Operators who spray crops and carry loads by drone need a bare folding quadcopter frame. They fit their own motors, battery and flight electronics, drive to the field in a van, unfold the aircraft alone, and pay for every repair. A broken arm or leg must therefore be replaceable with hand tools. Work is outdoors, in dust, drizzle and spray, with several flights an hour.

Each motor comes on a clamp for a round arm end of 45 mm, its shaft 10 mm beyond the end, and weighs 25 N. Its power leads should run inside the frame. Satellite receiver and aerials need a place on top.

The maker is a small airframe firm with routers, mills, lathes, saws, printers and an assembly bench. Moulders, foundries, sheet-metal shops, tube makers, heat treaters and anodisers are within reach.

| Need | Target or limit |
|---|---|
| Yearly volume | 200 |
| Motor to opposite motor | 1620 mm, for 43-inch propellers |
| Take-off mass | 72 kg: 177 N of thrust an arm in hover |
| Proof load | three times hover thrust |
| Open, without motors | 1600 × 1600 × 720 mm |
| Folded footprint | 1150 × 850 mm |
| Frame mass | 5.8 kg |
| Battery | 212 × 184 × 145 mm, 120 N |
| Payload | 430 N, with 400 mm of height under the frame |
| Folding, battery change | by hand, no tools |
| Making cost | €900 a frame; tooling €5,000 in all |

# The design

**What the arms must carry**

Motors 1620 mm apart across the centre stand 1620/√2 = 1146 mm from their neighbours. Propellers of 1092 mm leave 53 mm between their discs. The arms end 800 mm from the centre and the motors sit at 810.

Proof thrust is 3 × 177 = 531 N. An arm with its motor also hangs by its own weight whenever the aircraft stands, and that load points the other way. I take landing at three times weight: 72 × 9.81 × 3 / 4 = 530 N a leg.

**Which way to fold**

Plug-in arms are light, but they part the power leads at every trip and can be left behind. Arms that swing level on an upright pin put the whole thrust moment across that pin as a tilt. I fold the arms down on a level pin underneath, 343 mm from the centre. Thrust then presses two faces together above the pin, and the latch carries only weight and landing shock.

At 120° down, the tube ends come in to 136 mm from the centre, well inside the skids and 190 mm above the ground. Hanging straight down they would stand at 367 mm. The price is that folded arms use the payload's space, so a wide load comes off first.

**The folding joint**

The proof moment at the pin is 531 × 0.467 = 248 N m. The faces touch about 47 mm above the pin, so the pin is pulled with 248 / 0.047 = 5.3 kN. Two lugs on the fixed half hold a 7 mm pin of hardened 420 stainless. A rib behind the mouth joins the lugs and runs into the sleeve with a 4 mm radius. A spigot on the moving half enters the mouth to take shear and motor torque, and leaves a cable way 25 mm wide.

Both halves are milled from 7075. Dies for them would use up the tooling money.

Past vertical, a folded arm wants to swing back: the motor alone gives 25 × 0.212 = 5.3 N m, and the arm brings it to about 5.6. Two washers of brake lining sit between tongue and lugs. The hinge screws squeeze them with 2 kN, which gives 2000 × 0.4 × 0.0048 × 2 = 7.7 N m. At rest the dry joint holds the arm folded without a clip, and the drag can be reset with a key. A friction of 0.29 would just do; whether wet washers keep that is to be tested.

A jolt in the van can overcome friction. A hook-and-loop strap of 1500 × 20 mm therefore comes with the frame and ties the four folded arms together. It goes round the tubes just above the motor clamps, which keep it from slipping off; the way round is about 1.1 m there. It stays in the van when the aircraft flies.

**A latch that stays shut by itself**

A hook could hold the joint shut, but its play would grow. I use a lever with a 70 mm arm and a 55 mm link that stay connected. The link lies back under the closed lever and pushes the moving half inboard. Shut, the lever lies 7.7° past dead centre and rests on the fork.

The link's push is an estimated 1.2 kN, to be tested. It acts 61 mm above the hinge pin and gives 73 N m. An arm with its motor needs about 12, so the latch holds six times that.

The push depends on length to a tenth of a millimetre. The rod therefore has M4 × 0.7 at one end and M4 × 0.5 at the other: a turn alters the link by 0.2 mm. It is set free of play, then 1.5 turns longer.

**Tubes and their grips**

The motor clamp fixes the arm at 45 mm. Roll-wrapped carbon tube is bought, ground, sawn and drilled. At the sleeve's end the arm tube sees 531 × 0.392 = 208 N m. With a 1.5 mm wall its modulus is 2157 mm³, so the stress is 96 MPa. The stub between root block and joint sees 293 N m, and a 2 mm wall keeps it at 105 MPa.

Glued joints would be lighter, but a broken tube would then take its milled hinge with it. Slit sleeves with pinch screws grip the tubes instead, and small dog-point screws stand in holes of the tube as a backup. A new arm tube takes two pinch screws and four of these.

**A body of flat sheets**

A moulded shell needs tools that 200 frames a year don't repay. Two routed carbon plates of 2.5 mm, held 55 mm apart, do the work. An arm's moment at its root block is 531 × 0.604 = 321 N m. Across the 57.5 mm between the plates' middles that is 5.6 kN. If the block took it alone, each of its six M3 screws in a plate would press the hole with 5600 / 6 / (3 × 2.5) = 124 MPa, against the 300 MPa or more that such carbon-epoxy plate bears at a hole. Two clamps further in share the load.

Thin panels stand in slots and close the sides; a bead of silicone fills slots and edges once the upper plate is on. The electronics cover is printed in PA12, again to avoid a mould. It sits on a 1 mm foam strip. A deck on 37.5 mm posts holds receiver and aerials above it. Their leads come down through two grommets with a closed skin, which the buyer pierces. The upper plate has no spare holes, since each would need a plug.

**Battery, payload and legs**

The battery stands in a box of routed sheets under the body, between foam pads and under two hook-and-loop straps. Its door has two bought toggle latches. A foam strip under the lower plate hangs 8 mm down behind the door and closes the 5 mm gap above it. The floor has no vents: the pack stands on it, so twenty slots of 44 × 8 mm would bare only 68 of the pack's 1930 cm², and would let spray in.

A payload hung from the box walls alone would load thin sheet. The floor is therefore also bracketed to the legs, and the four M5 payload nuts sit 24 mm from those brackets' screws. At 430 N each nut takes 108 N.

Upright legs from the same sockets would stand 252 mm apart, narrower than the 340 mm floor. Splayed 21°, they put the skids 699 mm apart. Below its bracket a 28 × 1.5 mm strut bends with 530 × 0.16 = 85 N m, or 108 MPa. The skid, of the same tube, is loaded harder: the foam bears on it about 220 mm outside its clamp, which gives 530 × 0.22 = 117 N m, or 149 MPa. The sockets, brackets and skid clamps are milled from 6061. The foam sleeves on the skids reach 153 mm past the tube ends.

**Cables, assembly and service**

Battery leads rise through two grommets in the lower plate. The buyer fills their 13 mm bores round the leads with silicone, since the box below is open to spray at its straps' slots. Any of the lower plate's eight board holes that stay free need plugs. The motors' leads run through stub, joint and arm. A foam plug in each stub's inner end closes round them and keeps spray from the joint out of the body. The buyer leaves slack at the fold.

Root blocks, clamp saddles, standoffs and leg sockets go on the lower plate first, while its underside is free. The box is built separately and hung between the legs. Stubs, side panels, upper plate, cover and deck follow, then the skids, and last the arms. Aluminium is anodised. Joint pins, screws, nuts and door hinges are stainless, since blackened steel would rust first. Screws of class 70 are strong enough: a hinge screw with its sunk head bears 8.78 × 450 × 0.8 = 3.2 kN, against the 2 kN it is drawn up to.

**Check against the brief**

- Motor distance: met, 1620 mm, with 53 mm between propellers.
- Open size: met, 1600 × 1600 × 707 mm over the deck screws.
- Folded footprint: met, 1036 × 743 mm over the foam.
- Frame mass: missed. I estimate 6.8 kg against 5.8, before the parts still to be added below, to be confirmed on scales. Will the buyer accept that and the smaller load, or pay for lighter milled fittings?
- Hover and proof load: not shown yet. The tubes reach 105 MPa under proof thrust and 149 MPa at landing, and a key hole in the stub's top, inside the root block, raises the stress there. The tube maker must state what they bear with such holes; if that is too little, the hole moves to the stub's side or the walls grow. The complete joint is to be tested at 531 N, and under repeated hover load.
- Battery: met; 212.5 mm between the pads, 186 mm between the corner blocks, and 149 mm under the upper blocks. How warm the pack gets in the shut box is to be tested.
- Payload: the nuts and brackets are laid out for 430 N, to be tested at 3 × 430 = 1290 N, the load's pull at proof thrust, with 3 × 120 = 360 N more on the floor for the battery. The frame's extra mass leaves about 420 N within 72 kg, before wiring, electronics and the parts still to be added, so the target is missed by at least 10 N.
- Height under the frame: met as drawn, about 440 mm under the floor and 424 mm under its leg brackets. The quick release named below may stand at most 40 mm under the floor, less what foam and legs give under 72 kg, which is still to be measured.
- Dust, drizzle and spray: missed until a spray test shows the seals tight. Cover, side panels, stubs and the gap over the door are sealed, and the screws, nuts and door hinges are stainless. The door's other edges meet the box bare. The straps' slots in the box floor stay open and drain it. Spray can reach the pack both ways: the buyer must say whether it stands that, or edges and slots need seals. The joints' faces must meet bare, without a strip. The clamps' grip is to be tested too.
- No tools: met for changing the battery and for folding the bare frame. One person can open it: a hand at the tube's end lifts an arm with its motor at (12 + 7.7) / 0.457 = 43 N, and the other shuts the lever. Missed with a wide load, which has to be unscrewed from the M5 nuts before folding. The frame must come with a quick release that locks; its weight comes off the load. Its catch, its lock and its fit to the four nuts are still to be worked out, for a pull of 1290 N. The closing force at the lever, about 50 N, is to be tested.
- Repair with hand tools: met; arms and legs are clamped, not glued.
- Motor clamp, leads and aerials: met, with 45 mm arm ends, a cable way through each joint and a deck on top. Wear of the leads at the fold is to be tested.
- Volume and cost: not costed. At 200 a year no piece needs a mould or die of its own. Flat sheets, bought tube and a printed cover serve the cost; the many milled fittings work against it. Prices and shop hours must be added up against €900 a frame, and jigs against €5,000, before fittings are ordered.

Two weak spots remain, one of them dangerous. The lever has no second catch: knocked open, it can drop an arm with a turning propeller, so it needs a spring catch. The catch's place at the lever, its spring and the knock it must stand are still to be worked out. Link length and hinge drag must be checked at each service.

The van's strap, the silicone, the quick release and the spring catch aren't in the model that follows. They and every test named here come before release, and the buyer's answer on mass before fittings are ordered.

design.py (build123d, millimetres) builds the pieces and their assembly, and ends with product, the parts list, where each made piece names the folder of its shop programs. Its other words: bodies: what moves as one, the first standing still; joins: how the copies of a body hold; joints: a tree, each at 0 in the pose drawn; after: joints that move first; holds_by: the pair that keeps a setting, or hand, or load; stops: copies that meet at the end of a range; loops: pins that close a linkage; order: each copy with the way it comes from, and how far; show: about six seconds of the product at work; along: threaded on before the wire is fixed; carries: the load of its use; yearly: how many are made in a year; spec: the ratings, loads, sizes and flows of such a product. Part 1 of 2:

FILE: design.py
"""Four-arm umbrella-folding carbon airframe, 1620 mm wheelbase, as sold: without motors, mounts or electrics."""
from math import acos, atan2, cos, degrees, hypot, radians, sin, sqrt, tan

from build123d import *


# The arms lie along x and y. The body's own X runs along the skids and its Y across them, 45 degrees from the arms.

# ---------------------------------------------------------------- materials
CARBON = "phenolic laminate"
CARBON_PLATE = "T300 carbon-epoxy plate, 0/45/90 plies, 3K twill faces"
CARBON_TUBE = "T300 carbon-epoxy tube, roll-wrapped 0/90, 3K twill outside, centreless ground to +0/-0.06"
ALLOY = "aluminium 6061-T6"
HARD_ALLOY = "aluminium 7075-T6"
STAINLESS = "stainless steel 303"
PIN_STEEL, PIN_HRC = "stainless steel 420", 48  # the folding joint's pins and rod, hardened and tempered

# ---------------------------------------------------------------- screws and fits
M2, M25, M3, M4, M5 = 2, 2.5, 3, 4, 5
M2_CLEAR, M25_CLEAR, M3_CLEAR, M4_CLEAR = 2.2, 2.7, 3.2, 4.2
PITCH = {M2: 0.4, M25: 0.45, M3: 0.5, M4: 0.7, M5: 0.8}
SUNK_HEAD = {M3: 6.72, M4: 8.96}  # ISO 10642
DRILL_POINT = 140
TAP_DEEP, DRILL_PAST = 9, 1.5  # blind M3 threads
TUBE_PLAY, PIN_PLAY = 0.1, 0.04  # clamp bores over their ground tubes; pins under their H7 bores
LEAD_IN = 0.5
KEY_LEN, KEY_DOG, KEY_HOLE = 3, (1.5, 0.8), 1.6  # ISO 4028 M2.5 backs up each clamp: its shoulder seats on the tube, its dog stands in a hole

# ---------------------------------------------------------------- landing gear
LEG_D, LEG_WALL = 28, 1.5
LEG_LEN, SPLAY = 624, 21  # along the strut, from the lower plate to the skid's axis
LEG_X, LEG_Y, LEG_BOLTS = 54, 126, 34  # a socket's centre, and the pitch of its screws
LEG_OUTER_BOLTS = 38  # the outer two stand wider, so that a straight driver passes the sleeve
SKID_LEN = 730
FOAM_D, FOAM_BORE, FOAM_LEN, FOAM_FROM = 44, 26.5, 300, 218  # the bore is stretched over the skid
LEG_SLEEVE_D = 32
SOCKET_BASE, SOCKET_EDGE, SOCKET_CORNER, SOCKET_LEN, SOCKET_FLOOR = (45, 43), 3, 4, 39, 7  # the flange and the floor of the seat
SOCKET_LUG, SOCKET_PINCH, SOCKET_SPOT = 10, 19, 5.8
COLLAR_AT, COLLAR_D, COLLAR_H, COLLAR_SCREWS, COLLAR_SPAN = 176, 33, 10, 40, 47
COLLAR_EAR, BRACKET_EAR, CLAMP_GAP, COLLAR_ROOT = 4, 6, 1, 2
BRACKET_W, BRACKET_FRONT, BRACKET_BACK, BRACKET_SCREWS, BRACKET_Y = 24, 17, 32, 14, 163
TEE_W, TEE_D, TEE_SHOULDER, TEE_TOP, TEE_RELIEF = 34, 33, 24, 55, 16  # the relief under the strut
TEE_EARS, TEE_EAR_X, TEE_EAR_R, TEE_ROOT, TEE_SPOT = (38, 51.5), 19.5, 3.5, 2.4, 7.94
TEE_PINCH_X, TEE_PINCH_Z, TEE_PINCH_SEAT, TEE_PINCH_TAP = 11.5, 19, 5, 22.5
TEE_LOCK_Z, HEAD_BORE, TEE_BLEND = 40, 6, 3
TEE_CAP_GAP = 0.5  # the sleeve's inner half is a cap, so that strut and skid are clamped each by itself

# ---------------------------------------------------------------- body
BODY_W, EAR_R, EAR_W, PLATE_T, BAY_H, PLATE_CORNER = 318, 227, 60, 2.5, 55, 2
PANEL_T, PANEL_INSET, PANEL_LEN = 1.5, 2, 226
TAB_W, TAB_H, TAB_ROOT, TAB_SLOT = 8, 2.4, 1.6, (13.2, 1.7)  # the tabs' roots keep the router's radius
PANEL_TABS = (-65, 0, 65)
HATCH_W, HATCH_CLIP, HATCH_CORNER = 156, 30, 6
COVER_W, COVER_CLIP, COVER_EAVES, COVER_H, COVER_RIDGE, COVER_T = 166, 33, 18, 27, 104, 1.6
COVER_FLANGE, COVER_FLANGE_T, COVER_SCREWS, COVER_EAR_R = 2.5, 2, (104, 176), 5
DECK_L, DECK_W, DECK_T, DECK_CORNER, POST_H, POST_D = 188, 244, 1.5, 20, 37.5, 5
STANDOFF_AF, POST_STUD = 5.5, 8
COVER_SEAL_T = 1
DECK_GROMMET_X, GROMMET_SKIN = 123, 1  # the deck's leads pierce the skin
BOARD_PATTERNS = (30.5, 45)  # flight controller and power board
GROMMET_X, GROMMET_HOLE, GROMMET_BORE, GROMMET_D, GROMMET_BARB, GROMMET_LIP = 62, 18, 13, 22, 19.2, 2

# ---------------------------------------------------------------- arms
TIP_R, FACE_R, STUB_FROM = 800, 350, 144
ARM_D, ARM_WALL, SLEEVE_D = 45, 1.5, 49  # the arm ends take a 45 mm motor clamp
STUB_WALL = 2
PLUG_LEN, PLUG_BORE, PLUG_TIGHT = 15, 10, 1  # foam, squeezed into the stub
ROOT_LEN, ROOT_SLEEVE, ROOT_SCREWS_Y, ROOT_SCREWS = 41.5, 32, 53, (-4.5, -20.5, -36.5)
ROOT_NOTCH, ROOT_NOTCH_Y, ROOT_NOTCH_H = 9, 22, 11
ROOT_WINDOW, ROOT_WINDOW_R = (31, 32), 6
ROOT_KEY, ROOT_PINCH = 5, (23,)
CLAMPS_R, CLAMP_T, CLAMP_W, CLAMP_SCREWS, CLAMP_TAP = (150, 178), 8, 64, 54, 11
LUG_W, LUG_ROOT, PINCH_Z, PINCH_EDGE, PINCH_END, PINCH_ROUND, SPOT_D = 10, 3.5, -27.5, 4, 6, 2, 6.35  # the lugs' roots keep the cutter's radius
SLIT_W, SAW_R, SAW_IN, SLIT_PAST = 1.2, 16, 1.5, 3  # the slits end in the saw's round
FIXED_LEN, FIXED_WALL, FIXED_PINCH, FIXED_KEYS, FIXED_WINDOW = 77, 19, (-70, -57), (-65, -30), -47
MOVING_LEN, MOVING_WALL, MOVING_PINCH, MOVING_KEYS, MOVING_WINDOW = 68, 8, (44, 57), (20, 55), 38
WINDOW, WINDOW_Z = (21, 4), 9
FOLD, HINGE, HINGE_PIN, KNUCKLE_R = 120, (-7, -24.5), 7, 7  # the pin's diameter
HINGE_W, HINGE_LEN, HINGE_ROOT, HINGE_BACK_R = 41, 15, 6, 2.5
STOP_W, STOP_LEN, STOP_RIB, STOP_ROOT, STOP_PLAY = 18, 5, 21, 8, 0.3  # folded, a pad behind the tongue lands on a rib of the fixed half
RIB_W, RIB_BLEND, MOUTH_DEEP, MOUTH_ROOT = 34, 4, 17, 0.8  # the rib joins the lugs behind the mouth, and leads their pull into the sleeve
SPIGOT_W, SPIGOT_TOP, SPIGOT_LEN, SPIGOT_WALL, SPIGOT_PLAY, SPIGOT_STEP = 28, 20, 6, 1.5, 0.4, (-12, -4)
WAY_FLOOR, WAY_CORNER = -16.5, 6  # the cable way through the joint
FRICTION_WASHER, RECESS_D = (7.1, 12, 2), 12.1  # friction lining, captive in a recess on each side of the tongue; the pair is ground to leave 0 to 0.05 in the mouth
# The hinge screws draw the lugs onto the washers with 2 kN, for a drag of 8 N m; a folded arm with its motor pulls back with 5.6

# ---------------------------------------------------------------- latch
PIVOT, BARREL, LEVER_ARM, LEVER_DIP = (-12, 35), (3, 36.5), 70, 2  # shut, the lever lies 7.7 degrees past dead centre, and the link's line 2.6 from its pivot
LATCH_PIN, BARREL_D, POST_R, FORK_R, LATCH_W, PAD_TOP = 5, 8, 6.5, 6.5, 16, 26
POST_FOOT, FORK_FOOT, FORK_SLOT, FORK_FLOOR = -28, 17, 4.4, 30
LEVER_BACK, LEVER_TIP, LEVER_HEAD, LEVER_NECK, LEVER_HEAD_W, LEVER_W = -9, 97, 15, 22, 28, 21
LEVER_TOP, LEVER_UNDER, LEVER_CHEEK_R, LEVER_CHAMFER, LEVER_BLEND = 11, 3.5, 6, 1.5, 4
LEVER_HEEL_R, LEVER_TIP_R, LEVER_CHEEK, SIDE_PLAY = 5, 2.5, 20, 0.2
EYE_R, EYE_W, EYE_NECK, EYE_ROOM = 5, 7, 12, 7
ROD_D, ROD_LEN, ROD_BACK, ROD_THREADS, ROD_FINE, ROD_FLATS = 4, 54, 3.5, (11, 14), 0.5, (3, 32, 38)  # threads and spanner flats
PIN_TAP = {M3: 5.5, M4: 9}
PIN_SUNK = {M3: 2, M4: 2.6}  # a pin's end under the cheek's face
PIN_RELIEF = {M3: (M3_CLEAR, 1.5), M4: (M4_CLEAR, 2.2)}  # takes the screw's thread run-out, so that its head seats in the cheek

# ---------------------------------------------------------------- battery box
BOX_L, BOX_W, BOX_H, FLOOR_W, FLOOR_T, FLOOR_CORNER = 234, 208, 159, 340, 3, 20
SIDE_TABS, BACK_TABS = (-90, 0, 90), (-60, 0, 60)
SIDE_SCREWS, BACK_SCREWS = (-79, -20.5, 20.5, 79), (-50, 50)
HANGER_SCREWS = (-82, 82)  # the side walls hang from the lower plate
BLOCK, BLOCK_LEN, BLOCK_STAGGER = 9.525, 16, 7  # 3/8 inch square bar
DOOR_SEAL = (8, 204, 8)  # hangs behind the gap over the door
PACK_H, PAD_T, PAD_SIZE, PAD_Z = 145, 10, (116, 130), 12  # a pack of 212 x 184 x 145 stands between foam pads on door and back wall
STRAP_Y, STRAP_LEN, STRAP_W, STRAP_T, STRAP_SLOT, STRAP_BEND = 76, 900, 20, 1.5, (24, 3.5), 10  # 715 go round the pack, and 185 through the buckle and back
PAYLOAD_Y, PRESS_NUT, PRESS_TIGHT = 140, (6.9, 1.5, 9.5, 3), 0.1  # four M5 broaching nuts beside the struts' brackets, 108 x 280, take the buyer's tank or load
DOOR_GAP, DOOR_SWING = 5, 180
HINGES_Z, LEAF_LEN, LEAF_H, LEAF_T, LEAF_R, LEAF_HOLES = (32, 69, 106), 21, 10, 1, 2, (10, 17)
CATCHES_Z, CATCH_T, CATCH_W, CATCH_H, CATCH_OPEN = (46, 109), 0.8, 10, 7, 100  # two bought toggle latches; their sizes run from the door's edge and face
CATCH_BASE, CATCH_HOLES, CATCH_LEVER = (3, 34), (8, 15), (20, 48)
LOOP_GUIDE, GUIDE_BAR, GUIDE_GAP = 4, 1.6, 2.2
CATCH_PIVOT, CATCH_RIVET, LOOP_PIVOT, LOOP_W, LOOP_WIRE = (22, 3.6), 2, (27, 3), 12.4, 2  # shut, the loop pulls 0.6 under the lever's pivot
KEEPER_X, KEEPER_PLATE, KEEPER_SCREWS, KEEPER_T, KEEPER_W, KEEPER_HOOK = 5, (19, 8), 10, 1.5, 8, 2.5

# ---------------------------------------------------------------- worked out
SKID_Z = FOAM_D / 2
BODY_BOTTOM = SKID_Z + LEG_LEN * cos(radians(SPLAY))
BODY_TOP = BODY_BOTTOM + BAY_H + 2 * PLATE_T
ARM_Z = (BODY_BOTTOM + BODY_TOP) / 2
FLOOR_TOP = BODY_BOTTOM - BOX_H
ARM_BORE, LEG_BORE = ARM_D + TUBE_PLAY, LEG_D + TUBE_PLAY
STUB_LEN, ARM_LEN = FACE_R - FIXED_WALL - STUB_FROM, TIP_R - FACE_R - MOVING_WALL
STRUT_LEN = LEG_LEN - SOCKET_FLOOR - TEE_SHOULDER
SOCKET_SEAT = SOCKET_EDGE * cos(radians(SPLAY)) + SOCKET_BASE[1] / 2 * sin(radians(SPLAY))  # along the strut, to the wedge's face
SOCKET_SCREW = SOCKET_LEN - SOCKET_LUG / 2 - 1
COLLAR_Y = LEG_Y + COLLAR_AT * sin(radians(SPLAY))
BRACKET_RISE = COLLAR_AT * cos(radians(SPLAY)) - BOX_H - FLOOR_T  # from the collar's centre up to the floor
CLAMP_H = (BAY_H - CLAMP_GAP) / 2
PANEL_Y = BODY_W / 2 - PANEL_INSET - PANEL_T / 2
MOUTH_W = SPIGOT_W + SPIGOT_PLAY
RECESS_DEEP = FRICTION_WASHER[2] - SPIGOT_PLAY / 2
KNUCKLE_Z = HINGE[1] - KNUCKLE_R
STOP_X = HINGE[0] - HINGE[0] * cos(radians(FOLD)) - KNUCKLE_R * sin(radians(FOLD))  # where the tongue's heel lands, folded
STOP_Z = HINGE[1] + HINGE[0] * sin(radians(FOLD)) - KNUCKLE_R * cos(radians(FOLD))
BEVEL_TOP = STOP_Z - (MOUTH_DEEP + STOP_X) / tan(radians(FOLD - 90))  # where the bevel leaves the mouth's floor
BEVEL_R = BEVEL_TOP - KNUCKLE_Z + SIDE_PLAY
BEVEL_DEEP = BEVEL_R * tan(radians(FOLD - 90))
PAST_CENTRE = LEVER_DIP + degrees(atan2(BARREL[1] - PIVOT[1], BARREL[0] - PIVOT[0]))
LEVER_ROOF = hypot(BARREL[0] - PIVOT[0], BARREL[1] - PIVOT[1]) * sin(radians(PAST_CENTRE)) + FORK_R  # the shut lever rests on the fork
LINK_PIN = (PIVOT[0] + LEVER_ARM * cos(radians(LEVER_DIP)), PIVOT[1] - LEVER_ARM * sin(radians(LEVER_DIP)))
LINK_LEN = hypot(LINK_PIN[0] - BARREL[0], LINK_PIN[1] - BARREL[1])
LINK_DIP = degrees(atan2(BARREL[1] - LINK_PIN[1], LINK_PIN[0] - BARREL[0]))
DOOR_FACE = -BOX_L / 2 - PANEL_T
DOOR_AXIS = (DOOR_FACE - LEAF_R, BOX_W / 2 + LEAF_R)
PACK_L, PACK_X = BOX_L - PANEL_T - 2 * PAD_T, -PANEL_T / 2
LOOP_BAR = (-KEEPER_T - LOOP_WIRE / 2, LOOP_PIVOT[1])  # in the crook of the keeper
KEY_TOP = KEY_LEN - KEY_DOG[1]  # a key screw's top over its tube
SIDES = (-1, 1)
LOW = (Align.CENTER, Align.CENTER, Align.MIN)
HIGH = (Align.CENTER, Align.CENTER, Align.MAX)


def turned(x, y, angle):
    return x * cos(radians(angle)) - y * sin(radians(angle)), x * sin(radians(angle)) + y * cos(radians(angle))


def at_corners(points):
    """Points given along an arm, at all four corners of a plate."""
    return [turned(x, y, 45 + 90 * k) for k in range(4) for x, y in points]


def both_ends(points):
    return [(s * x, s * y) for s in SIDES for x, y in points]


def square(w, h):
    return [(a * w / 2, b * h / 2) for a in SIDES for b in SIDES]


ROOT_HOLES = at_corners([(EAR_R + x, s * ROOT_SCREWS_Y / 2) for x in ROOT_SCREWS for s in SIDES])
CLAMP_HOLES = at_corners([(r, s * CLAMP_SCREWS / 2) for r in CLAMPS_R for s in SIDES])
DECK_HOLES = square(2 * LEG_X + LEG_BOLTS, 2 * LEG_Y - LEG_BOLTS)
POST_HOLES = DECK_HOLES + square(2 * LEG_X - LEG_BOLTS, 2 * LEG_Y - LEG_BOLTS)
TIE_HOLES = [p for s in SIDES for p in square(2 * LEG_X + s * LEG_OUTER_BOLTS, 2 * LEG_Y + LEG_BOLTS)]
FLANGE_HOLES = [(s * across / 2, row * LEG_BOLTS / 2) for row, across in zip(SIDES, (LEG_BOLTS, LEG_OUTER_BOLTS)) for s in SIDES]
COVER_HOLES = square(*COVER_SCREWS)
PANEL_SLOTS = [(*turned(x, PANEL_Y, 90 * k), 90 * k) for k in range(4) for x in PANEL_TABS]
WALL_SLOTS = [(x, s * (BOX_W - PANEL_T) / 2, 0) for s in SIDES for x in SIDE_TABS] + [((BOX_L - PANEL_T) / 2, y, 90) for y in BACK_TABS]
WALL_FEET = [(x, BOX_W / 2, 0) for x in SIDE_SCREWS] + [(x, BOX_W / 2, 180) for x in SIDE_SCREWS] + [(x, BOX_L / 2, 270) for x in BACK_SCREWS]
WALL_HEADS = [(x, BOX_W / 2, angle) for angle in (0, 180) for x in HANGER_SCREWS]
BLOCK_HOLES, HANGER_HOLES = [[turned(x + BLOCK_STAGGER, y - PANEL_T - BLOCK / 2, angle) for x, y, angle in ends] for ends in (WALL_FEET, WALL_HEADS)]
BRACKET_HOLES = [p for s in SIDES for p in square(2 * LEG_X + s * BRACKET_SCREWS, 2 * BRACKET_Y)]
WALL_HINGE_HOLES = [(DOOR_AXIS[0] + d, z) for z in HINGES_Z for d in LEAF_HOLES]
DOOR_HINGE_HOLES = [(DOOR_AXIS[1] - d, z) for z in HINGES_Z for d in LEAF_HOLES]
PAYLOAD_HOLES = square(2 * LEG_X, 2 * PAYLOAD_Y)
DOOR_CATCH_HOLES = [(d - BOX_W / 2, z) for z in CATCHES_Z for d in CATCH_HOLES]
KEEPER_HOLES = [(KEEPER_X - BOX_L / 2, z + s * KEEPER_SCREWS / 2) for z in CATCHES_Z for s in SIDES]


# ================================================================ features that several pieces share
def facing(point, way):
    """The place at a point whose z points that way: out of a hole, or toward a screw's head."""
    return Plane(origin=point, z_dir=way).location


def drilled(places, d, depth):
    with Locations(*places):
        Cylinder(d / 2, depth, align=HIGH, mode=Mode.SUBTRACT)


def tapped(places, d, depth):
    """Blind threads, with the tap drill running on under them."""
    core = (d - PITCH[d]) / 2
    drilled(places, d, depth)
    drilled(places, 2 * core, depth + DRILL_PAST)
    with Locations(*[p * Pos(0, 0, -depth - DRILL_PAST) for p in places]):
        Cone(0, core, core / tan(radians(DRILL_POINT / 2)), align=HIGH, mode=Mode.SUBTRACT)


def countersunk(places, d):
    with Locations(*places):
        Cone(0, d / 2, d / 2, align=HIGH, mode=Mode.SUBTRACT)


def tube_seat(place, d, depth):
    """A flat-bottomed bore with a lead-in."""
    drilled([place], d, depth)
    countersunk([place], d + 2 * LEAD_IN)


def corners(sketch, *points):
    return [v for v in sketch.vertices() if any(hypot(v.X - x, v.Y - y) < 0.01 for x, y in points)]


def lugged(d, width, reach, root=LUG_ROOT):
    """A sleeve's outline with a lug that stands out to y = reach."""
    with BuildSketch() as outline:
        Circle(d / 2)
        with Locations((0, reach / 2)):
            Rectangle(width, abs(reach))
        y = sqrt(d * d - width * width) / 2 * reach / abs(reach)
        fillet(corners(outline, (-width / 2, y), (width / 2, y)), root)
    return outline.sketch


def lobe(centre, r, left, right):
    """A round head on two straight flanks, which rise from the points left and right (hanging: right and left)."""
    def touch(p, way):
        angle = atan2(p[1] - centre[1], p[0] - centre[0]) + way * acos(r / hypot(p[0] - centre[0], p[1] - centre[1]))
        return centre[0] + r * cos(angle), centre[1] + r * sin(angle)

    a, b = touch(left, -1), touch(right, 1)
    with BuildSketch() as outline:
        with BuildLine():
            Polyline(a, left, right, b)
            TangentArc(b, a, tangent=(b[0] - right[0], b[1] - right[1]))
        make_face()
    return outline.sketch


def arch(width, top, bottom, corner=0):
    with BuildSketch() as outline:
        with BuildLine():
            Polyline((-width / 2, top - width / 2), (-width / 2, bottom), (width / 2, bottom), (width / 2, top - width / 2))
            ThreePointArc((width / 2, top - width / 2), (0, top), (-width / 2, top - width / 2))
        make_face()
        if corner:
            fillet(outline.vertices().group_by(Axis.Y)[0], corner)
    return outline.sketch


def cable_way():
    return arch(SPIGOT_W - 2 * SPIGOT_WALL, SPIGOT_TOP - SPIGOT_WALL, WAY_FLOOR, WAY_CORNER)


def octagon(width, clip):
    with BuildSketch() as outline:
        Rectangle(width, width)
        chamfer(outline.vertices(), clip)
    return outline.sketch


def slit_stop(screws, mouth):
    """Where the saw's centre stops along a sleeve."""
    return min(screws) - SLIT_PAST if mouth > 0 else max(screws) + SLIT_PAST


def pinch_clamp(part, screws, mouth):
    """Under an arm sleeve that is open at x = mouth: the lug, its screw holes and the slit."""
    start, end, bottom = min(screws) - PINCH_END, max(screws) + PINCH_END, PINCH_Z - PINCH_EDGE
    extrude(Plane.YZ.offset(start) * lugged(SLEEVE_D, LUG_W, bottom), amount=end - start, dir=(1, 0, 0))
    ends = [e for e in part.edges().filter_by(Axis.Y) if abs(e.center().Z - bottom) < 0.01 and start - 0.01 < e.center().X < end + 0.01]
    fillet(ends, PINCH_ROUND)
    drilled([facing((x, -SLEEVE_D / 2, PINCH_Z), (0, -1, 0)) for x in screws], SPOT_D, (SLEEVE_D - LUG_W) / 2)
    seats = [facing((x, -LUG_W / 2, PINCH_Z), (0, -1, 0)) for x in screws]
    drilled(seats, M3_CLEAR, LUG_W / 2)
    drilled(seats, M3, 2 * LUG_W)
    z = SAW_IN - ARM_D / 2 - SAW_R
    with BuildSketch(Plane.XZ) as slit:
        stop = slit_stop(screws, mouth)
        with Locations(((stop + mouth) / 2, z)):
            SlotCenterToCenter(abs(mouth - stop), 2 * SAW_R)
    extrude(slit.sketch, amount=SLIT_W / 2, both=True, mode=Mode.SUBTRACT)


def windows_and_keys(window, keys):
    """In both sides of a hinge sleeve: two sight windows, and the threads of the screws that key the tube."""
    with BuildSketch(Plane.XZ) as cuts:
        with Locations(*[(window, s * WINDOW_Z) for s in SIDES]):
            SlotOverall(*WINDOW)
        with Locations(*[(x, 0) for x in keys]):
            Circle(M25 / 2)
    extrude(cuts.sketch, amount=SLEEVE_D, both=True, mode=Mode.SUBTRACT)


def pin_bore(at, d, width, screw=None):
    """A reamed bore across a piece, countersunk on both sides for the pin's screws, or with a lead-in."""
    mouths = [facing((at[0], s * width / 2, at[1]), (0, s, 0)) for s in SIDES]
    drilled(mouths[:1], d, width)
    countersunk(mouths, SUNK_HEAD[screw] if screw else d + LEAD_IN)


def holes(points, d):
    with Locations(*points):
        Circle(d / 2, mode=Mode.SUBTRACT)


def slots(places, size):
    with Locations(*[Location((x, y, 0), angle) for x, y, angle in places]):
        SlotOverall(*size, mode=Mode.SUBTRACT)


def tabbed(length, height, tabs, edges):
    """A panel that stands on y = 0, with tabs on the edges named (1 the upper, -1 the lower)."""
    with BuildSketch() as outline:
        with Locations((0, height / 2)):
            Rectangle(length, height)
        with Locations(*[(x, height / 2 + s * (height + TAB_H) / 2) for x in tabs for s in edges]):
            Rectangle(TAB_W, TAB_H)
        fillet(corners(outline, *[(x + a * TAB_W / 2, (1 + s) * height / 2) for x in tabs for a in SIDES for s in edges]), TAB_ROOT)
    return outline.sketch


def plain_tube(d, bore, length):
    """Along x from 0."""
    with BuildSketch(Plane.YZ) as ring:
        Circle(d / 2)
        Circle(bore / 2, mode=Mode.SUBTRACT)
    extrude(ring.sketch, amount=length)


# ================================================================ body
def main_plate():
    with BuildSketch() as plate:
        Rectangle(BODY_W, BODY_W)
        for angle in (45, -45):
            Rectangle(2 * EAR_R, EAR_W, rotation=angle)
        fillet(plate.vertices(), PLATE_CORNER)
        holes(ROOT_HOLES + POST_HOLES + TIE_HOLES + COVER_HOLES, M3_CLEAR)
        holes(CLAMP_HOLES, M4_CLEAR)
        slots(PANEL_SLOTS, TAB_SLOT)
    return plate.sketch


def make_upper_plate():
    with BuildPart() as part:
        with BuildSketch():
            add(main_plate())
            with BuildSketch(mode=Mode.SUBTRACT) as hatch:
                add(octagon(HATCH_W, HATCH_CLIP))
                fillet(hatch.vertices(), HATCH_CORNER)
            holes(both_ends([(DECK_GROMMET_X, 0)]), GROMMET_HOLE)
        extrude(amount=PLATE_T)
    return part.part


def make_lower_plate():
    with BuildPart() as part:
        with BuildSketch():
            add(main_plate())
            slots(WALL_SLOTS, TAB_SLOT)
            holes(HANGER_HOLES + [p for w in BOARD_PATTERNS for p in square(w, w)], M3_CLEAR)
            holes(both_ends([(GROMMET_X, 0)]), GROMMET_HOLE)
        extrude(amount=PLATE_T)
    return part.part


def make_side_panel():
    with BuildPart() as part:
        extrude(tabbed(PANEL_LEN, BAY_H, PANEL_TABS, SIDES), amount=PANEL_T, dir=(0, 0, 1))
    return part.part


def make_deck():
    with BuildPart() as part:
        with BuildSketch():
            RectangleRounded(DECK_L, DECK_W, DECK_CORNER)
            holes(POST_HOLES, M3_CLEAR)  # the inner four posts are left free for the buyer's equipment
        extrude(amount=DECK_T)
    return part.part


def cover_flange():
    with BuildSketch() as outline:
        add(octagon(COVER_W + 2 * COVER_FLANGE, COVER_CLIP + COVER_FLANGE * (2 - sqrt(2))))
        with Locations(*[(s * COVER_SCREWS[0] / 2, 0) for s in SIDES]):
            SlotCenterToCenter(COVER_SCREWS[1], 2 * COVER_EAR_R, rotation=90)
        holes(COVER_HOLES, M3_CLEAR + 0.2)
    return outline.sketch


def make_cover_seal():
    """Self-adhesive foam between the cover's flange and the upper plate, round the hatch."""
    with BuildPart() as part:
        with BuildSketch():
            add(cover_flange())
            with BuildSketch(mode=Mode.SUBTRACT):
                add(octagon(HATCH_W, HATCH_CLIP))
        extrude(amount=COVER_SEAL_T)
    return part.part


def make_bay_cover():
    def hipped(inset, mode):
        width, ridge = COVER_W - 2 * inset, COVER_RIDGE - 2 * inset
        clip = COVER_CLIP - inset * (2 - sqrt(2))
        extrude(octagon(width, clip), amount=COVER_EAVES - inset, dir=(0, 0, 1), mode=mode)
        eaves = Plane.XY.offset(COVER_EAVES - inset) * octagon(width, clip)
        loft([eaves, Plane.XY.offset(COVER_H - inset) * octagon(ridge, clip * ridge / width)], ruled=True, mode=mode)

    with BuildPart() as part:
        with BuildSketch():
            add(cover_flange())
        extrude(amount=COVER_FLANGE_T)
        hipped(0, Mode.ADD)
        hipped(COVER_T, Mode.SUBTRACT)
    return part.part


def make_standoff():
    with BuildPart() as part:
        with BuildSketch():
            RegularPolygon(STANDOFF_AF / 2, 6, major_radius=False)
        extrude(amount=BAY_H)
        tapped([Pos(0, 0, BAY_H), facing((0, 0, 0), (0, 0, -1))], M3, TAP_DEEP)
    return part.part


def make_deck_post():
    with BuildPart() as part:
        Cylinder(M3 / 2, POST_STUD, align=HIGH)
        chamfer(part.edges().sort_by(Axis.Z)[0], 0.4)
        Cylinder(POST_D / 2, POST_H, align=LOW)
        tapped([Pos(0, 0, POST_H)], M3, TAP_DEEP)
    return part.part


# ================================================================ arm root
ROOT_NOTCHES = [(a + b) / 2 for a, b in zip(ROOT_SCREWS, ROOT_SCREWS[1:])]


def make_root_block():
    """Origin on the arm's axis at the end of the plates' ear."""
    with BuildPart() as part:
        with Locations((-ROOT_LEN / 2, 0, 0)):
            Box(ROOT_LEN, EAR_W, BAY_H)
        fillet(part.edges().filter_by(Axis.Z), PLATE_CORNER)
        with BuildSketch(Plane.YZ):
            Circle(SLEEVE_D / 2)
        extrude(amount=ROOT_SLEEVE)
        pinch_clamp(part, ROOT_PINCH, ROOT_SLEEVE)
        tube_seat(facing((ROOT_SLEEVE, 0, 0), (1, 0, 0)), ARM_BORE, ROOT_SLEEVE + ROOT_LEN)
        with BuildSketch():
            with Locations((-ROOT_LEN / 2, 0)):
                RectangleRounded(*ROOT_WINDOW, ROOT_WINDOW_R)
        extrude(amount=BAY_H, both=True, mode=Mode.SUBTRACT)
        for up in SIDES:
            with BuildSketch(Plane.XY.offset(up * BAY_H / 2)):
                with Locations(*[(x, s * EAR_W / 2) for x in ROOT_NOTCHES for s in SIDES]):
                    SlotOverall(EAR_W - 2 * ROOT_NOTCH_Y, ROOT_NOTCH, rotation=90)
            extrude(amount=-up * ROOT_NOTCH_H, mode=Mode.SUBTRACT)
            tapped([facing((x, s * ROOT_SCREWS_Y / 2, up * BAY_H / 2), (0, 0, up)) for x in ROOT_SCREWS for s in SIDES], M3, TAP_DEEP)
        drilled([Pos(ROOT_KEY, 0, SLEEVE_D / 2)], M25, SLEEVE_D / 2)
    return part.part


def clamp_half():
    """Origin on the tube's axis, which runs along z; the half lies toward -y."""
    with BuildSketch() as outline:
        with Locations((0, -(CLAMP_H + CLAMP_GAP) / 2)):
            Rectangle(CLAMP_W, CLAMP_H)
        Circle(ARM_BORE / 2, mode=Mode.SUBTRACT)
        fillet(outline.vertices().group_by(Axis.Y)[-1], LEAD_IN)
    return outline.sketch


def make_clamp_saddle():
    with BuildPart() as part:
        extrude(clamp_half(), amount=CLAMP_T / 2, both=True)
        feet = [facing((s * CLAMP_SCREWS / 2, -BAY_H / 2, 0), (0, -1, 0)) for s in SIDES]
        drilled(feet, M4 - PITCH[M4], CLAMP_H)
        drilled(feet + [facing((s * CLAMP_SCREWS / 2, -CLAMP_GAP / 2, 0), (0, 1, 0)) for s in SIDES], M4, CLAMP_TAP)
    return part.part


def make_clamp_cap():
    with BuildPart() as part:
        extrude(clamp_half(), amount=CLAMP_T / 2, both=True)
        drilled([facing((s * CLAMP_SCREWS / 2, -BAY_H / 2, 0), (0, -1, 0)) for s in SIDES], M4_CLEAR, CLAMP_H)
    return part.part


STUB_KEYS = [((FACE_R + x - STUB_FROM, s * ARM_D / 2, 0), (0, s, 0)) for x in FIXED_KEYS for s in SIDES] + [((EAR_R + ROOT_KEY - STUB_FROM, 0, ARM_D / 2), (0, 0, 1))]
ARM_KEYS = [((x - MOVING_WALL, s * ARM_D / 2, 0), (0, s, 0)) for x in MOVING_KEYS for s in SIDES]
STRUT_KEYS = [((STRUT_LEN + TEE_SHOULDER - TEE_LOCK_Z, LEG_D / 2, 0), (0, 1, 0))]
SKID_KEYS = [((SKID_LEN / 2 + s * LEG_X, LEG_D / 2, 0), (0, 1, 0)) for s in SIDES]


def keyed_tube(d, wall, length, keys, hole=KEY_HOLE):
    with BuildPart() as part:
        plain_tube(d, d - 2 * wall, length)
        drilled([facing(*key) for key in keys], hole, 2 * wall)
    return part.part


def make_stub():
    return keyed_tube(ARM_D, STUB_WALL, STUB_LEN, STUB_KEYS)


def make_arm_tube():
    return keyed_tube(ARM_D, ARM_WALL, ARM_LEN, ARM_KEYS)


def make_stub_plug():
    """Foam in the stub's inner end; the motor's leads stretch its bore."""
    with BuildPart() as part:
        plain_tube(ARM_D - 2 * STUB_WALL + PLUG_TIGHT, PLUG_BORE, PLUG_LEN)
    return part.part


# ================================================================ folding joint
def stop_outline(width=STOP_W):
    return lugged(SLEEVE_D, width, KNUCKLE_Z, STOP_ROOT)


def make_fixed_half():
    """Origin on the arm's axis in the joint's face."""
    with BuildPart() as part:
        with BuildSketch(Plane.YZ):
            Circle(SLEEVE_D / 2)
        extrude(amount=-FIXED_LEN)
        # the rib, blended into the sleeve
        Box(STOP_RIB, 2 * SLEEVE_D, 2 * SLEEVE_D, align=(Align.MAX, Align.CENTER, Align.CENTER))
        fillet(part.faces().filter_by(Axis.X).sort_by(Axis.X)[1].inner_wires()[0].edges(), RIB_BLEND)
        extrude(Plane.YZ * stop_outline(RIB_W), amount=FIXED_LEN, dir=(-1, 0, 0), mode=Mode.INTERSECT)
        # the lugs that carry the hinge pin
        extrude(Plane.YZ * lugged(SLEEVE_D, HINGE_W, KNUCKLE_Z, HINGE_ROOT), amount=HINGE_LEN, dir=(-1, 0, 0))
        fillet(part.edges().filter_by(Axis.Y).group_by(Axis.Z)[0].sort_by(Axis.X)[-1], KNUCKLE_R)
        fillet(part.edges().filter_by(Axis.Y).group_by(Axis.Z)[0].group_by(Axis.X)[1], HINGE_BACK_R)
        # the lever's post
        front = PIVOT[0] + POST_R
        extrude(Plane.YZ.offset(POST_FOOT) * lugged(SLEEVE_D, LATCH_W, PAD_TOP), amount=front - POST_FOOT, dir=(1, 0, 0))
        extrude(Plane.XZ * lobe(PIVOT, POST_R, (POST_FOOT, PAD_TOP), (front, PAD_TOP)), amount=LATCH_W / 2, both=True)
        pinch_clamp(part, FIXED_PINCH, -FIXED_LEN)
        tube_seat(facing((-FIXED_LEN, 0, 0), (-1, 0, 0)), ARM_BORE, FIXED_LEN - FIXED_WALL)
        # the mouth and its lead-in
        top = SPIGOT_TOP + SPIGOT_PLAY / 2
        with BuildPart(mode=Mode.SUBTRACT) as mouth:
            extrude(Plane.YZ * arch(MOUTH_W, top, 2 * KNUCKLE_Z), amount=MOUTH_DEEP, dir=(-1, 0, 0))
            fillet(mouth.faces().sort_by(Axis.X)[0].edges(), MOUTH_ROOT)
        loft([Plane.YZ.offset(-LEAD_IN) * arch(MOUTH_W, top, 2 * KNUCKLE_Z), Plane.YZ * arch(MOUTH_W + 2 * LEAD_IN, top + LEAD_IN, 2 * KNUCKLE_Z)], ruled=True, mode=Mode.SUBTRACT)
        # the bevel on the rib that stops the folded arm
        under, half = BEVEL_TOP - BEVEL_R, STOP_W / 2 + STOP_PLAY
        with BuildSketch(Plane.XZ):
            Polygon((-MOUTH_DEEP, under), (-MOUTH_DEEP, BEVEL_TOP), (-MOUTH_DEEP - BEVEL_DEEP, under), align=None)
        extrude(amount=half, both=True, mode=Mode.SUBTRACT)
        with Locations(*[facing((-MOUTH_DEEP, s * half, under), (1, 0, 0)) for s in SIDES]):
            Cone(0, BEVEL_R, BEVEL_DEEP, align=HIGH, mode=Mode.SUBTRACT)
        extrude(Plane.YZ * cable_way(), amount=FIXED_WALL, dir=(-1, 0, 0), mode=Mode.SUBTRACT)
        pin_bore(HINGE, HINGE_PIN, HINGE_W, M4)
        pin_bore(PIVOT, LATCH_PIN, LATCH_W)
        windows_and_keys(FIXED_WINDOW, FIXED_KEYS)
    return part.part


def tongue_side():
    """Spigot and tongue, seen along the hinge pin."""
    back = HINGE[0] - KNUCKLE_R
    with BuildSketch() as outline:
        Polygon((0, KNUCKLE_Z), (0, SPIGOT_TOP), (-SPIGOT_LEN, SPIGOT_TOP), (-SPIGOT_LEN, SPIGOT_STEP[1]), (back, SPIGOT_STEP[0]), (back, KNUCKLE_Z), align=None)
        fillet(corners(outline, (back, KNUCKLE_Z)), KNUCKLE_R)
        fillet(corners(outline, (-SPIGOT_LEN, SPIGOT_STEP[1]), (back, SPIGOT_STEP[0])), HINGE_ROOT)
    return outline.sketch


def make_moving_half():
    """Origin on the arm's axis in the joint's face."""
    with BuildPart() as part:
        # spigot and tongue
        extrude(Plane.XZ * tongue_side(), amount=SPIGOT_W, both=True)
        extrude(Plane.YZ * arch(SPIGOT_W, SPIGOT_TOP, KNUCKLE_Z), amount=SPIGOT_W, dir=(-1, 0, 0), mode=Mode.INTERSECT)
        with BuildSketch(Plane.YZ):
            Circle(SLEEVE_D / 2)
        extrude(amount=MOVING_LEN)
        extrude(Plane.YZ * stop_outline(), amount=STOP_LEN, dir=(1, 0, 0))
        # the fork that carries the barrel
        extrude(Plane.YZ * lugged(SLEEVE_D, LATCH_W, PAD_TOP), amount=FORK_FOOT, dir=(1, 0, 0))
        extrude(Plane.XZ * lobe(BARREL, FORK_R, (0, PAD_TOP), (FORK_FOOT, PAD_TOP)), amount=LATCH_W / 2, both=True)
        with Locations((BARREL[0], 0, FORK_FLOOR)):
            Box(2 * FORK_FOOT, FORK_SLOT, 2 * FORK_R, align=LOW, mode=Mode.SUBTRACT)
        pinch_clamp(part, MOVING_PINCH, MOVING_LEN)
        tube_seat(facing((MOVING_LEN, 0, 0), (1, 0, 0)), ARM_BORE, MOVING_LEN - MOVING_WALL)
        extrude(Plane.YZ * cable_way(), amount=SPIGOT_W, both=True, mode=Mode.SUBTRACT)
        drilled([facing((HINGE[0], s * SPIGOT_W / 2, HINGE[1]), (0, s, 0)) for s in SIDES], RECESS_D, RECESS_DEEP)
        pin_bore(HINGE, HINGE_PIN, SPIGOT_W - 2 * RECESS_DEEP)
        pin_bore(BARREL, BARREL_D, LATCH_W)
        windows_and_keys(MOVING_WINDOW, MOVING_KEYS)
    return part.part


def lever_plan():
    with BuildSketch() as outline:
        half = [(LEVER_BACK, LEVER_HEAD_W / 2), (LEVER_HEAD, LEVER_HEAD_W / 2), (LEVER_NECK, LEVER_W / 2), (LEVER_TIP, LEVER_W / 2)]
        Polygon(*[(x, -y) for x, y in half], *half[::-1], align=None)
        for (x, y), r in zip(half, (LEVER_HEEL_R, LEVER_BLEND, 2 * LEVER_BLEND, LEVER_TIP_R)):
            fillet(corners(outline, (x, y), (x, -y)), r)
    return outline.sketch


def lever_side():
    with BuildSketch() as outline:
        with Locations((LEVER_BACK, LEVER_UNDER)):
            Rectangle(LEVER_TIP - LEVER_BACK, LEVER_TOP - LEVER_UNDER, align=Align.MIN)
        feet = [(x, LEVER_UNDER) for x in (LEVER_CHEEK, LEVER_ARM + 2 * LEVER_CHEEK_R, LEVER_ARM - 2 * LEVER_CHEEK_R)]
        add(lobe((0, 0), LEVER_CHEEK_R, feet[0], (LEVER_BACK, LEVER_UNDER)))
        add(lobe((LEVER_ARM, 0), LEVER_CHEEK_R, *feet[1:]))
        fillet(corners(outline, *feet), 2 * LEVER_BLEND)
    return outline.sketch


def lever_channel():
    """Under the lever: room for post, fork and rod, and a narrower slot for the eye."""
    with BuildSketch() as outline:
        with Locations((LEVER_ARM - EYE_ROOM, 0)):
            RectangleRounded(LEVER_TIP, LATCH_W + 2 * SIDE_PLAY, LUG_ROOT, align=(Align.MAX, Align.CENTER))
        with Locations((LEVER_ARM, 0)):
            SlotOverall(4 * EYE_ROOM, EYE_W + 2 * SIDE_PLAY)
    return outline.sketch


def make_lever():
    """Origin on its pivot."""
    with BuildPart() as part:
        extrude(Plane.XY.offset(LEVER_TOP) * lever_plan(), amount=LEVER_TOP + 2 * LEVER_CHEEK_R, dir=(0, 0, -1))
        chamfer(part.faces().sort_by(Axis.Z)[-1].edges(), LEVER_CHAMFER)
        extrude(Plane.XZ * lever_side(), amount=LEVER_HEAD_W, both=True, mode=Mode.INTERSECT)
        extrude(Plane.XY.offset(LEVER_ROOF) * lever_channel(), amount=2 * LEVER_TOP, dir=(0, 0, -1), mode=Mode.SUBTRACT)
        pin_bore((0, 0), LATCH_PIN, LEVER_HEAD_W, M3)
        pin_bore((LEVER_ARM, 0), LATCH_PIN, LEVER_W, M3)
    return part.part


def pin(d, width, screw):
    """Along z about its middle, tapped at both ends for the countersunk screws that hold it between cheeks so wide."""
    length = width - 2 * PIN_SUNK[screw]
    with BuildPart() as part:
        Cylinder((d - PIN_PLAY) / 2, length)
        chamfer(part.edges().filter_by(GeomType.CIRCLE), 0.3)
        ends = [facing((0, 0, s * length / 2), (0, 0, s)) for s in SIDES]
        drilled(ends, *PIN_RELIEF[screw])
        tapped(ends, screw, PIN_TAP[screw])
    return part.part


def make_hinge_pin():
    return pin(HINGE_PIN, HINGE_W, M4)


def make_lever_pin():
    return pin(LATCH_PIN, LEVER_HEAD_W, M3)


def make_link_pin():
    return pin(LATCH_PIN, LEVER_W, M3)


def make_barrel():
    with BuildPart() as part:
        Cylinder((BARREL_D - PIN_PLAY) / 2, LATCH_W)
        chamfer(part.edges().filter_by(GeomType.CIRCLE), 0.3)
        drilled([facing((BARREL_D / 2, 0, 0), (1, 0, 0))], M4, BARREL_D)
    return part.part


def make_link_rod():
    """M4 at z = 0 and M4 x 0.5 at the far end: a turn at the flats alters the link by 0.2."""
    # It is set 0.3 longer than free of play, and pushes the joint shut with 1.2 kN; at dead centre the lever springs 0.17 more. Drawn unstrained
    across, start, end = ROD_FLATS
    with BuildPart() as part:
        Cylinder(ROD_D / 2, ROD_LEN, align=LOW)
        chamfer(part.edges().filter_by(GeomType.CIRCLE), LEAD_IN)
        with Locations(*[(0, s * (across + ROD_D) / 2, (start + end) / 2) for s in SIDES]):
            Box(2 * ROD_D, ROD_D, end - start, mode=Mode.SUBTRACT)
    return part.part


def make_link_eye():
    """Origin on the link pin, which runs along z; the neck points to -y."""
    with BuildPart() as part:
        extrude(lugged(2 * EYE_R, EYE_W, -EYE_NECK), amount=EYE_W / 2, both=True)
        drilled([Pos(0, 0, EYE_W / 2)], LATCH_PIN, EYE_W)
        countersunk([facing((0, 0, s * EYE_W / 2), (0, 0, s)) for s in SIDES], LATCH_PIN + LEAD_IN)
        drilled([facing((0, -EYE_NECK, 0), (0, -1, 0))], M4, EYE_NECK)
    return part.part


# ================================================================ landing gear
LEANING = Rot(SPLAY, 0, 0)  # z up the strut, y outward


def make_leg_socket():
    """Origin where the strut's axis meets the lower plate; z runs up the strut."""
    level = Plane(LEANING.inverse())
    lug_top = SOCKET_SCREW - SOCKET_LUG / 2
    with BuildPart() as part:
        with BuildSketch(level):
            RectangleRounded(*SOCKET_BASE, SOCKET_CORNER)
        extrude(amount=-SOCKET_LEN)
        split(bisect_by=Plane.XY.offset(-SOCKET_SEAT), keep=Keep.TOP)
        with BuildSketch(Plane.XY.offset(-SOCKET_SEAT)):
            Circle(LEG_SLEEVE_D / 2)
        extrude(amount=SOCKET_SEAT - SOCKET_LEN)
        extrude(Plane.XY.offset(-lug_top) * lugged(LEG_SLEEVE_D, LUG_W, SOCKET_PINCH + PINCH_EDGE), amount=SOCKET_LUG, dir=(0, 0, -1))
        fillet(part.edges().filter_by(Axis.X).group_by(Axis.Y)[-1], PINCH_ROUND)
        tube_seat(facing((0, 0, -SOCKET_LEN), (0, 0, -1)), LEG_BORE, SOCKET_LEN - SOCKET_FLOOR)
        drilled([facing((-LEG_SLEEVE_D / 2, SOCKET_PINCH, -SOCKET_SCREW), (-1, 0, 0))], SPOT_D, (LEG_SLEEVE_D - LUG_W) / 2)
        seat = [facing((-LUG_W / 2, SOCKET_PINCH, -SOCKET_SCREW), (-1, 0, 0))]
        drilled(seat, M3_CLEAR, LUG_W / 2)
        drilled(seat, M3, 2 * LUG_W)
        with BuildSketch(Plane.YZ):
            with Locations((LEG_D / 2 - SAW_IN + SAW_R, -(lug_top + SOCKET_LEN) / 2)):
                SlotCenterToCenter(SOCKET_LEN - lug_top, 2 * SAW_R, rotation=90)
        extrude(amount=SLIT_W / 2, both=True, mode=Mode.SUBTRACT)
        drilled([level.location * Pos(x, y, 0) for x, y in FLANGE_HOLES], M3_CLEAR, SOCKET_EDGE)
        drilled([level.location * Pos(x, y, -SOCKET_EDGE) for x, y in FLANGE_HOLES], SOCKET_SPOT, SOCKET_LEN)
    return part.part


def make_strut():
    return keyed_tube(LEG_D, LEG_WALL, STRUT_LEN, STRUT_KEYS, M2_CLEAR)


def make_skid():
    return keyed_tube(LEG_D, LEG_WALL, SKID_LEN, SKID_KEYS)


def make_foam_sleeve():
    with BuildPart() as part:
        plain_tube(FOAM_D, FOAM_BORE, FOAM_LEN)
    return part.part


def collar_half(ear, way):
    """Half a ring with two ears, toward y = way."""
    with BuildSketch() as outline:
        Circle(COLLAR_D / 2)
        Rectangle(COLLAR_SPAN, 2 * ear + CLAMP_GAP)
        y = ear + CLAMP_GAP / 2
        fillet(corners(outline, *[(s * sqrt(COLLAR_D**2 / 4 - y * y), way * y) for s in SIDES]), COLLAR_ROOT)
        with Locations((0, way * (COLLAR_D + CLAMP_GAP) / 2)):
            Rectangle(2 * COLLAR_SPAN, COLLAR_D, mode=Mode.INTERSECT)
        Circle(LEG_BORE / 2, mode=Mode.SUBTRACT)
        fillet(outline.vertices().group_by(Axis.Y)[0 if way > 0 else -1], LEAD_IN)
    return outline.sketch


def make_collar_cap():
    with BuildPart() as part:
        extrude(collar_half(COLLAR_EAR, 1), amount=COLLAR_H / 2, both=True)
        drilled([facing((s * COLLAR_SCREWS / 2, COLLAR_EAR + CLAMP_GAP / 2, 0), (0, 1, 0)) for s in SIDES], M3_CLEAR, COLLAR_EAR)
    return part.part


BRACKET_PAD = LEANING.inverse() * Pos(0, BRACKET_Y - COLLAR_Y, BRACKET_RISE)  # the level face under the box floor


def make_floor_bracket():
    """Origin on the strut's axis, z up the strut: the collar's inner half, with a block that the box floor is screwed to."""
    with BuildPart() as part:
        with BuildSketch(Plane.XY.offset(-COLLAR_H / 2)) as plan:
            add(collar_half(BRACKET_EAR, -1))
            with Locations((0, -BRACKET_BACK / 2)):
                Rectangle(BRACKET_W, BRACKET_BACK)
            Circle(LEG_BORE / 2, mode=Mode.SUBTRACT)
            fillet(corners(plan, *[(s * BRACKET_W / 2, -sqrt(COLLAR_D**2 - BRACKET_W**2) / 2) for s in SIDES]), COLLAR_ROOT)
        extrude(amount=COLLAR_H)
        with Locations((0, -(BRACKET_FRONT + BRACKET_BACK) / 2, 0)):
            Box(BRACKET_W, BRACKET_BACK - BRACKET_FRONT, BRACKET_BACK, align=LOW)
        with Locations(BRACKET_PAD * Pos(0, -BRACKET_W / 2, 0)):
            Box(COLLAR_SPAN, COLLAR_SPAN, COLLAR_SPAN, align=LOW, mode=Mode.SUBTRACT)
        tapped([BRACKET_PAD * Pos(s * BRACKET_SCREWS / 2, 0, 0) for s in SIDES], M3, TAP_DEEP)
        drilled([facing((s * COLLAR_SCREWS / 2, 0, 0), (0, 1, 0)) for s in SIDES], M3, 2 * BRACKET_EAR)
    return part.part

def tee_ears(foot):
    """The T-clamp from z = foot upward with its four ears, seen along their screws."""
    with BuildSketch() as outline:
        with Locations((0, (foot + TEE_TOP) / 2)):
            Rectangle(TEE_W, TEE_TOP - foot)
        with Locations(*[(0, z) for z in TEE_EARS]):
            SlotCenterToCenter(2 * TEE_EAR_X, 2 * TEE_EAR_R)
        roots = [(s * TEE_W / 2, z + t * TEE_EAR_R) for s in SIDES for z in TEE_EARS for t in SIDES if z + t * TEE_EAR_R < TEE_TOP]
        fillet(corners(outline, *roots), TEE_ROOT)
    return outline.sketch


def tee_sleeve():
    """The sleeve and the ribs that its ears are cut from, seen along the strut."""
    with BuildSketch() as plan:
        Circle(LEG_SLEEVE_D / 2)
        Rectangle(2 * (TEE_EAR_X + TEE_EAR_R + 1), LUG_W)
        fillet(corners(plan, *square(sqrt(LEG_SLEEVE_D**2 - LUG_W**2), LUG_W)), LUG_ROOT)
    return plan.sketch


def make_tee_cap():
    """The inner half of the strut's sleeve, with the origin of the T-clamp."""
    with BuildPart() as part:
        with BuildSketch():
            add(tee_sleeve())
            Circle(LEG_BORE / 2, mode=Mode.SUBTRACT)
        extrude(amount=TEE_TOP)
        extrude(Plane.XZ.offset(SLIT_W / 2) * tee_ears(TEE_SHOULDER + TEE_CAP_GAP), amount=TEE_D, dir=(0, -1, 0), mode=Mode.INTERSECT)
        drilled([facing((s * TEE_EAR_X, 0, z), (0, 1, 0)) for s in SIDES for z in TEE_EARS], M3, LUG_W)
    return part.part


def make_tee_clamp():
    """Origin where strut and skid cross; the skid runs along x, the strut up z. A slit ring for the skid, and the outer half of the strut's sleeve."""
    with BuildPart() as part:
        with Locations((0, 0, TEE_SHOULDER)):
            Box(2 * TEE_W, 2 * TEE_D, TEE_SHOULDER + TEE_D, align=HIGH)
        extrude(Plane.XY.offset(TEE_SHOULDER) * tee_sleeve(), amount=TEE_TOP - TEE_SHOULDER, dir=(0, 0, 1))
        fillet(part.faces().filter_by(Axis.Z).sort_by(Axis.Z)[1].inner_wires()[0].edges(), TEE_BLEND)
        extrude(Plane.XZ * tee_ears(-TEE_D), amount=TEE_D, both=True, mode=Mode.INTERSECT)
        with BuildSketch(Plane.YZ):
            Circle(TEE_D / 2)
            with Locations((0, TEE_TOP / 2)):
                Rectangle(TEE_D, TEE_TOP)
        extrude(amount=TEE_W, both=True, mode=Mode.INTERSECT)
        with Locations((0, -TEE_D / 2, TEE_SHOULDER)):
            Box(2 * TEE_W, TEE_D, TEE_TOP, align=LOW, mode=Mode.SUBTRACT)
        for s in SIDES:
            tube_seat(facing((s * TEE_W / 2, 0, 0), (s, 0, 0)), LEG_BORE, TEE_W)
        tube_seat(Pos(0, 0, TEE_TOP), LEG_BORE, TEE_TOP - TEE_SHOULDER)
        Box(2 * TEE_W, SLIT_W, 2 * TEE_TOP, align=LOW, mode=Mode.SUBTRACT)
        drilled([Pos(0, 0, TEE_SHOULDER)], TEE_RELIEF, TEE_SHOULDER)
        ears = [(s * TEE_EAR_X, z) for s in SIDES for z in TEE_EARS]
        drilled([facing((x, TEE_D / 2, z), (0, 1, 0)) for x, z in ears], TEE_SPOT, (TEE_D - LUG_W) / 2)
        drilled([facing((x, LUG_W / 2, z), (0, 1, 0)) for x, z in ears], M3_CLEAR, LUG_W / 2)
        shoulders = [facing((s * TEE_PINCH_X, TEE_D / 2, TEE_PINCH_Z), (0, 1, 0)) for s in SIDES]
        drilled(shoulders, HEAD_BORE, TEE_D / 2 - TEE_PINCH_SEAT)
        drilled(shoulders, M3_CLEAR, TEE_D / 2)
        tapped(shoulders, M3, TEE_PINCH_TAP)
        drilled([facing((0, TEE_D / 2, TEE_LOCK_Z), (0, 1, 0))], M2, TEE_D / 4)
        drilled([facing((0, TEE_D / 2, 0), (0, 1, 0))], M25, TEE_D / 4)
    return part.part


# ================================================================ battery box
def make_box_floor():
    with BuildPart() as part:
        with BuildSketch():
            RectangleRounded(BOX_L, FLOOR_W, FLOOR_CORNER)
            holes(BLOCK_HOLES + BRACKET_HOLES, M3_CLEAR)
            holes(PAYLOAD_HOLES, PRESS_NUT[0])
            slots([(PACK_X + x, y, 90) for x, y in square(PACK_L + STRAP_T, 2 * STRAP_Y)], STRAP_SLOT)
        extrude(amount=FLOOR_T)
    return part.part


def box_wall(length, tabs, screws, fittings=()):
    """The two side walls carry the door's fittings, and hang from the lower plate."""
    with BuildPart() as part:
        with BuildSketch():
            add(tabbed(length, BOX_H, tabs, (1,)))
            holes([(x, BLOCK / 2) for x in screws], M3_CLEAR)
            if fittings:
                holes([(x, BOX_H - BLOCK / 2) for x in HANGER_SCREWS], M3_CLEAR)
                holes(fittings, M25_CLEAR)
        extrude(amount=PANEL_T)
    return part.part


def make_hinge_wall():
    return box_wall(BOX_L, SIDE_TABS, SIDE_SCREWS, WALL_HINGE_HOLES)


def make_catch_wall():
    return box_wall(BOX_L, SIDE_TABS, SIDE_SCREWS, KEEPER_HOLES)


def make_back_wall():
    return box_wall(BOX_W - 2 * PANEL_T, BACK_TABS, BACK_SCREWS)


def make_door():
    with BuildPart() as part:
        with BuildSketch():
            with Locations((0, -FLOOR_T)):
                RectangleRounded(BOX_W, BOX_H + FLOOR_T - DOOR_GAP, PLATE_CORNER, align=(Align.CENTER, Align.MIN))
            holes(DOOR_HINGE_HOLES + DOOR_CATCH_HOLES, M25_CLEAR)
        extrude(amount=PANEL_T)
    return part.part


def make_door_seal():
    """Self-adhesive foam under the lower plate; the shut door's inner face lies against it at x = 0."""
    with BuildPart() as part:
        Box(*DOOR_SEAL, align=(Align.MIN, Align.CENTER, Align.MAX))
    return part.part


def make_corner_block():
    """Its wall screw runs along y, its floor screw along z."""
    with BuildPart() as part:
        Box(BLOCK_LEN, BLOCK, BLOCK)
        drilled([facing((-BLOCK_STAGGER / 2, BLOCK / 2, 0), (0, 1, 0)), Pos(BLOCK_STAGGER / 2, 0, BLOCK / 2)], M3, BLOCK)
    return part.part


def make_battery_pad():
    """Self-adhesive foam, which keeps the pack off nuts, screw ends and blocks."""
    with BuildPart() as part:
        with BuildSketch():
            RectangleRounded(*PAD_SIZE, PAD_T)
        extrude(amount=PAD_T)
    return part.part


# ================================================================ bought parts
def hex_socket(z, across, depth):
    with BuildSketch(Plane.XY.offset(z)) as socket:
        RegularPolygon(across / 2, 6, major_radius=False)
    extrude(socket.sketch, amount=-depth, mode=Mode.SUBTRACT)


def make_cap_screw(d, length):
    """ISO 4762."""
    head, key = {M2: (3.8, 1.5), M3: (5.5, 2.5), M4: (7, 3)}[d]
    with BuildPart() as part:
        Cylinder(head / 2, d, align=LOW)
        chamfer(part.edges().sort_by(Axis.Z)[-1], d / 10)
        Cylinder(d / 2, length, align=HIGH)
        hex_socket(d, key, 0.55 * d)
    return part.part


def make_button_screw(d, length):
    """ISO 7380."""
    head, high, key = {M25: (4.7, 1.4, 1.5), M3: (5.7, 1.65, 2)}[d]
    with BuildPart() as part:
        Cylinder(head / 2, high, align=LOW)
        fillet(part.edges().sort_by(Axis.Z)[-1], 0.85 * high)
        Cylinder(d / 2, length, align=HIGH)
        hex_socket(high, key, 0.6 * high)
    return part.part


def make_sunk_screw(d, length):
    """ISO 10642."""
    with BuildPart() as part:
        Cone(d / 2, SUNK_HEAD[d] / 2, (SUNK_HEAD[d] - d) / 2, align=HIGH)
        Cylinder(d / 2, length, align=HIGH)
        hex_socket(0, {M3: 2, M4: 2.5}[d], 0.4 * d)
    return part.part


def make_key_screw():
    """ISO 4028 M2.5, with the short dog point."""
    with BuildPart() as part:
        Cylinder(M25 / 2, KEY_TOP, align=HIGH)
        Cylinder(KEY_DOG[0] / 2, KEY_LEN, align=HIGH)
        hex_socket(0, 1.3, 1.2)
    return part.part


def make_press_nut():
    """Its knurled shank cuts into the laminate, and the load pulls its body onto the floor."""
    hole, shank, d, high = PRESS_NUT
    with BuildPart() as part:
        Cylinder(d / 2, high, align=LOW)
        Cylinder((hole + PRESS_TIGHT) / 2, shank, align=HIGH)
        drilled([Pos(0, 0, high)], M5, high + shank)
    return part.part


def make_nut(d, across, high):
    with BuildPart() as part:
        with BuildSketch():
            RegularPolygon(across / 2, 6, major_radius=False)
        extrude(amount=high)
        drilled([Pos(0, 0, high)], d, high)
    return part.part


def make_washer(bore, d, thick):
    with BuildPart() as part:
        Cylinder(d / 2, thick, align=LOW)
        drilled([Pos(0, 0, thick)], bore, thick)
    return part.part


def make_grommet(skin=0):
    """Pushed in from above: a flange on top, a tapered lip below, and a skin across the bore if one is asked for."""
    with BuildPart() as part:
        with Locations((0, 0, PLATE_T)):
            Cylinder(GROMMET_D / 2, GROMMET_LIP, align=LOW)
        Cone(GROMMET_HOLE / 2 - LEAD_IN, GROMMET_BARB / 2, GROMMET_LIP, align=HIGH)
        Cylinder(GROMMET_HOLE / 2, PLATE_T, align=LOW)
        Cylinder(GROMMET_BORE / 2, GROMMET_D, mode=Mode.SUBTRACT)
        if skin:
            Cylinder(GROMMET_HOLE / 2 - LEAD_IN, skin, align=LOW)
    return part.part
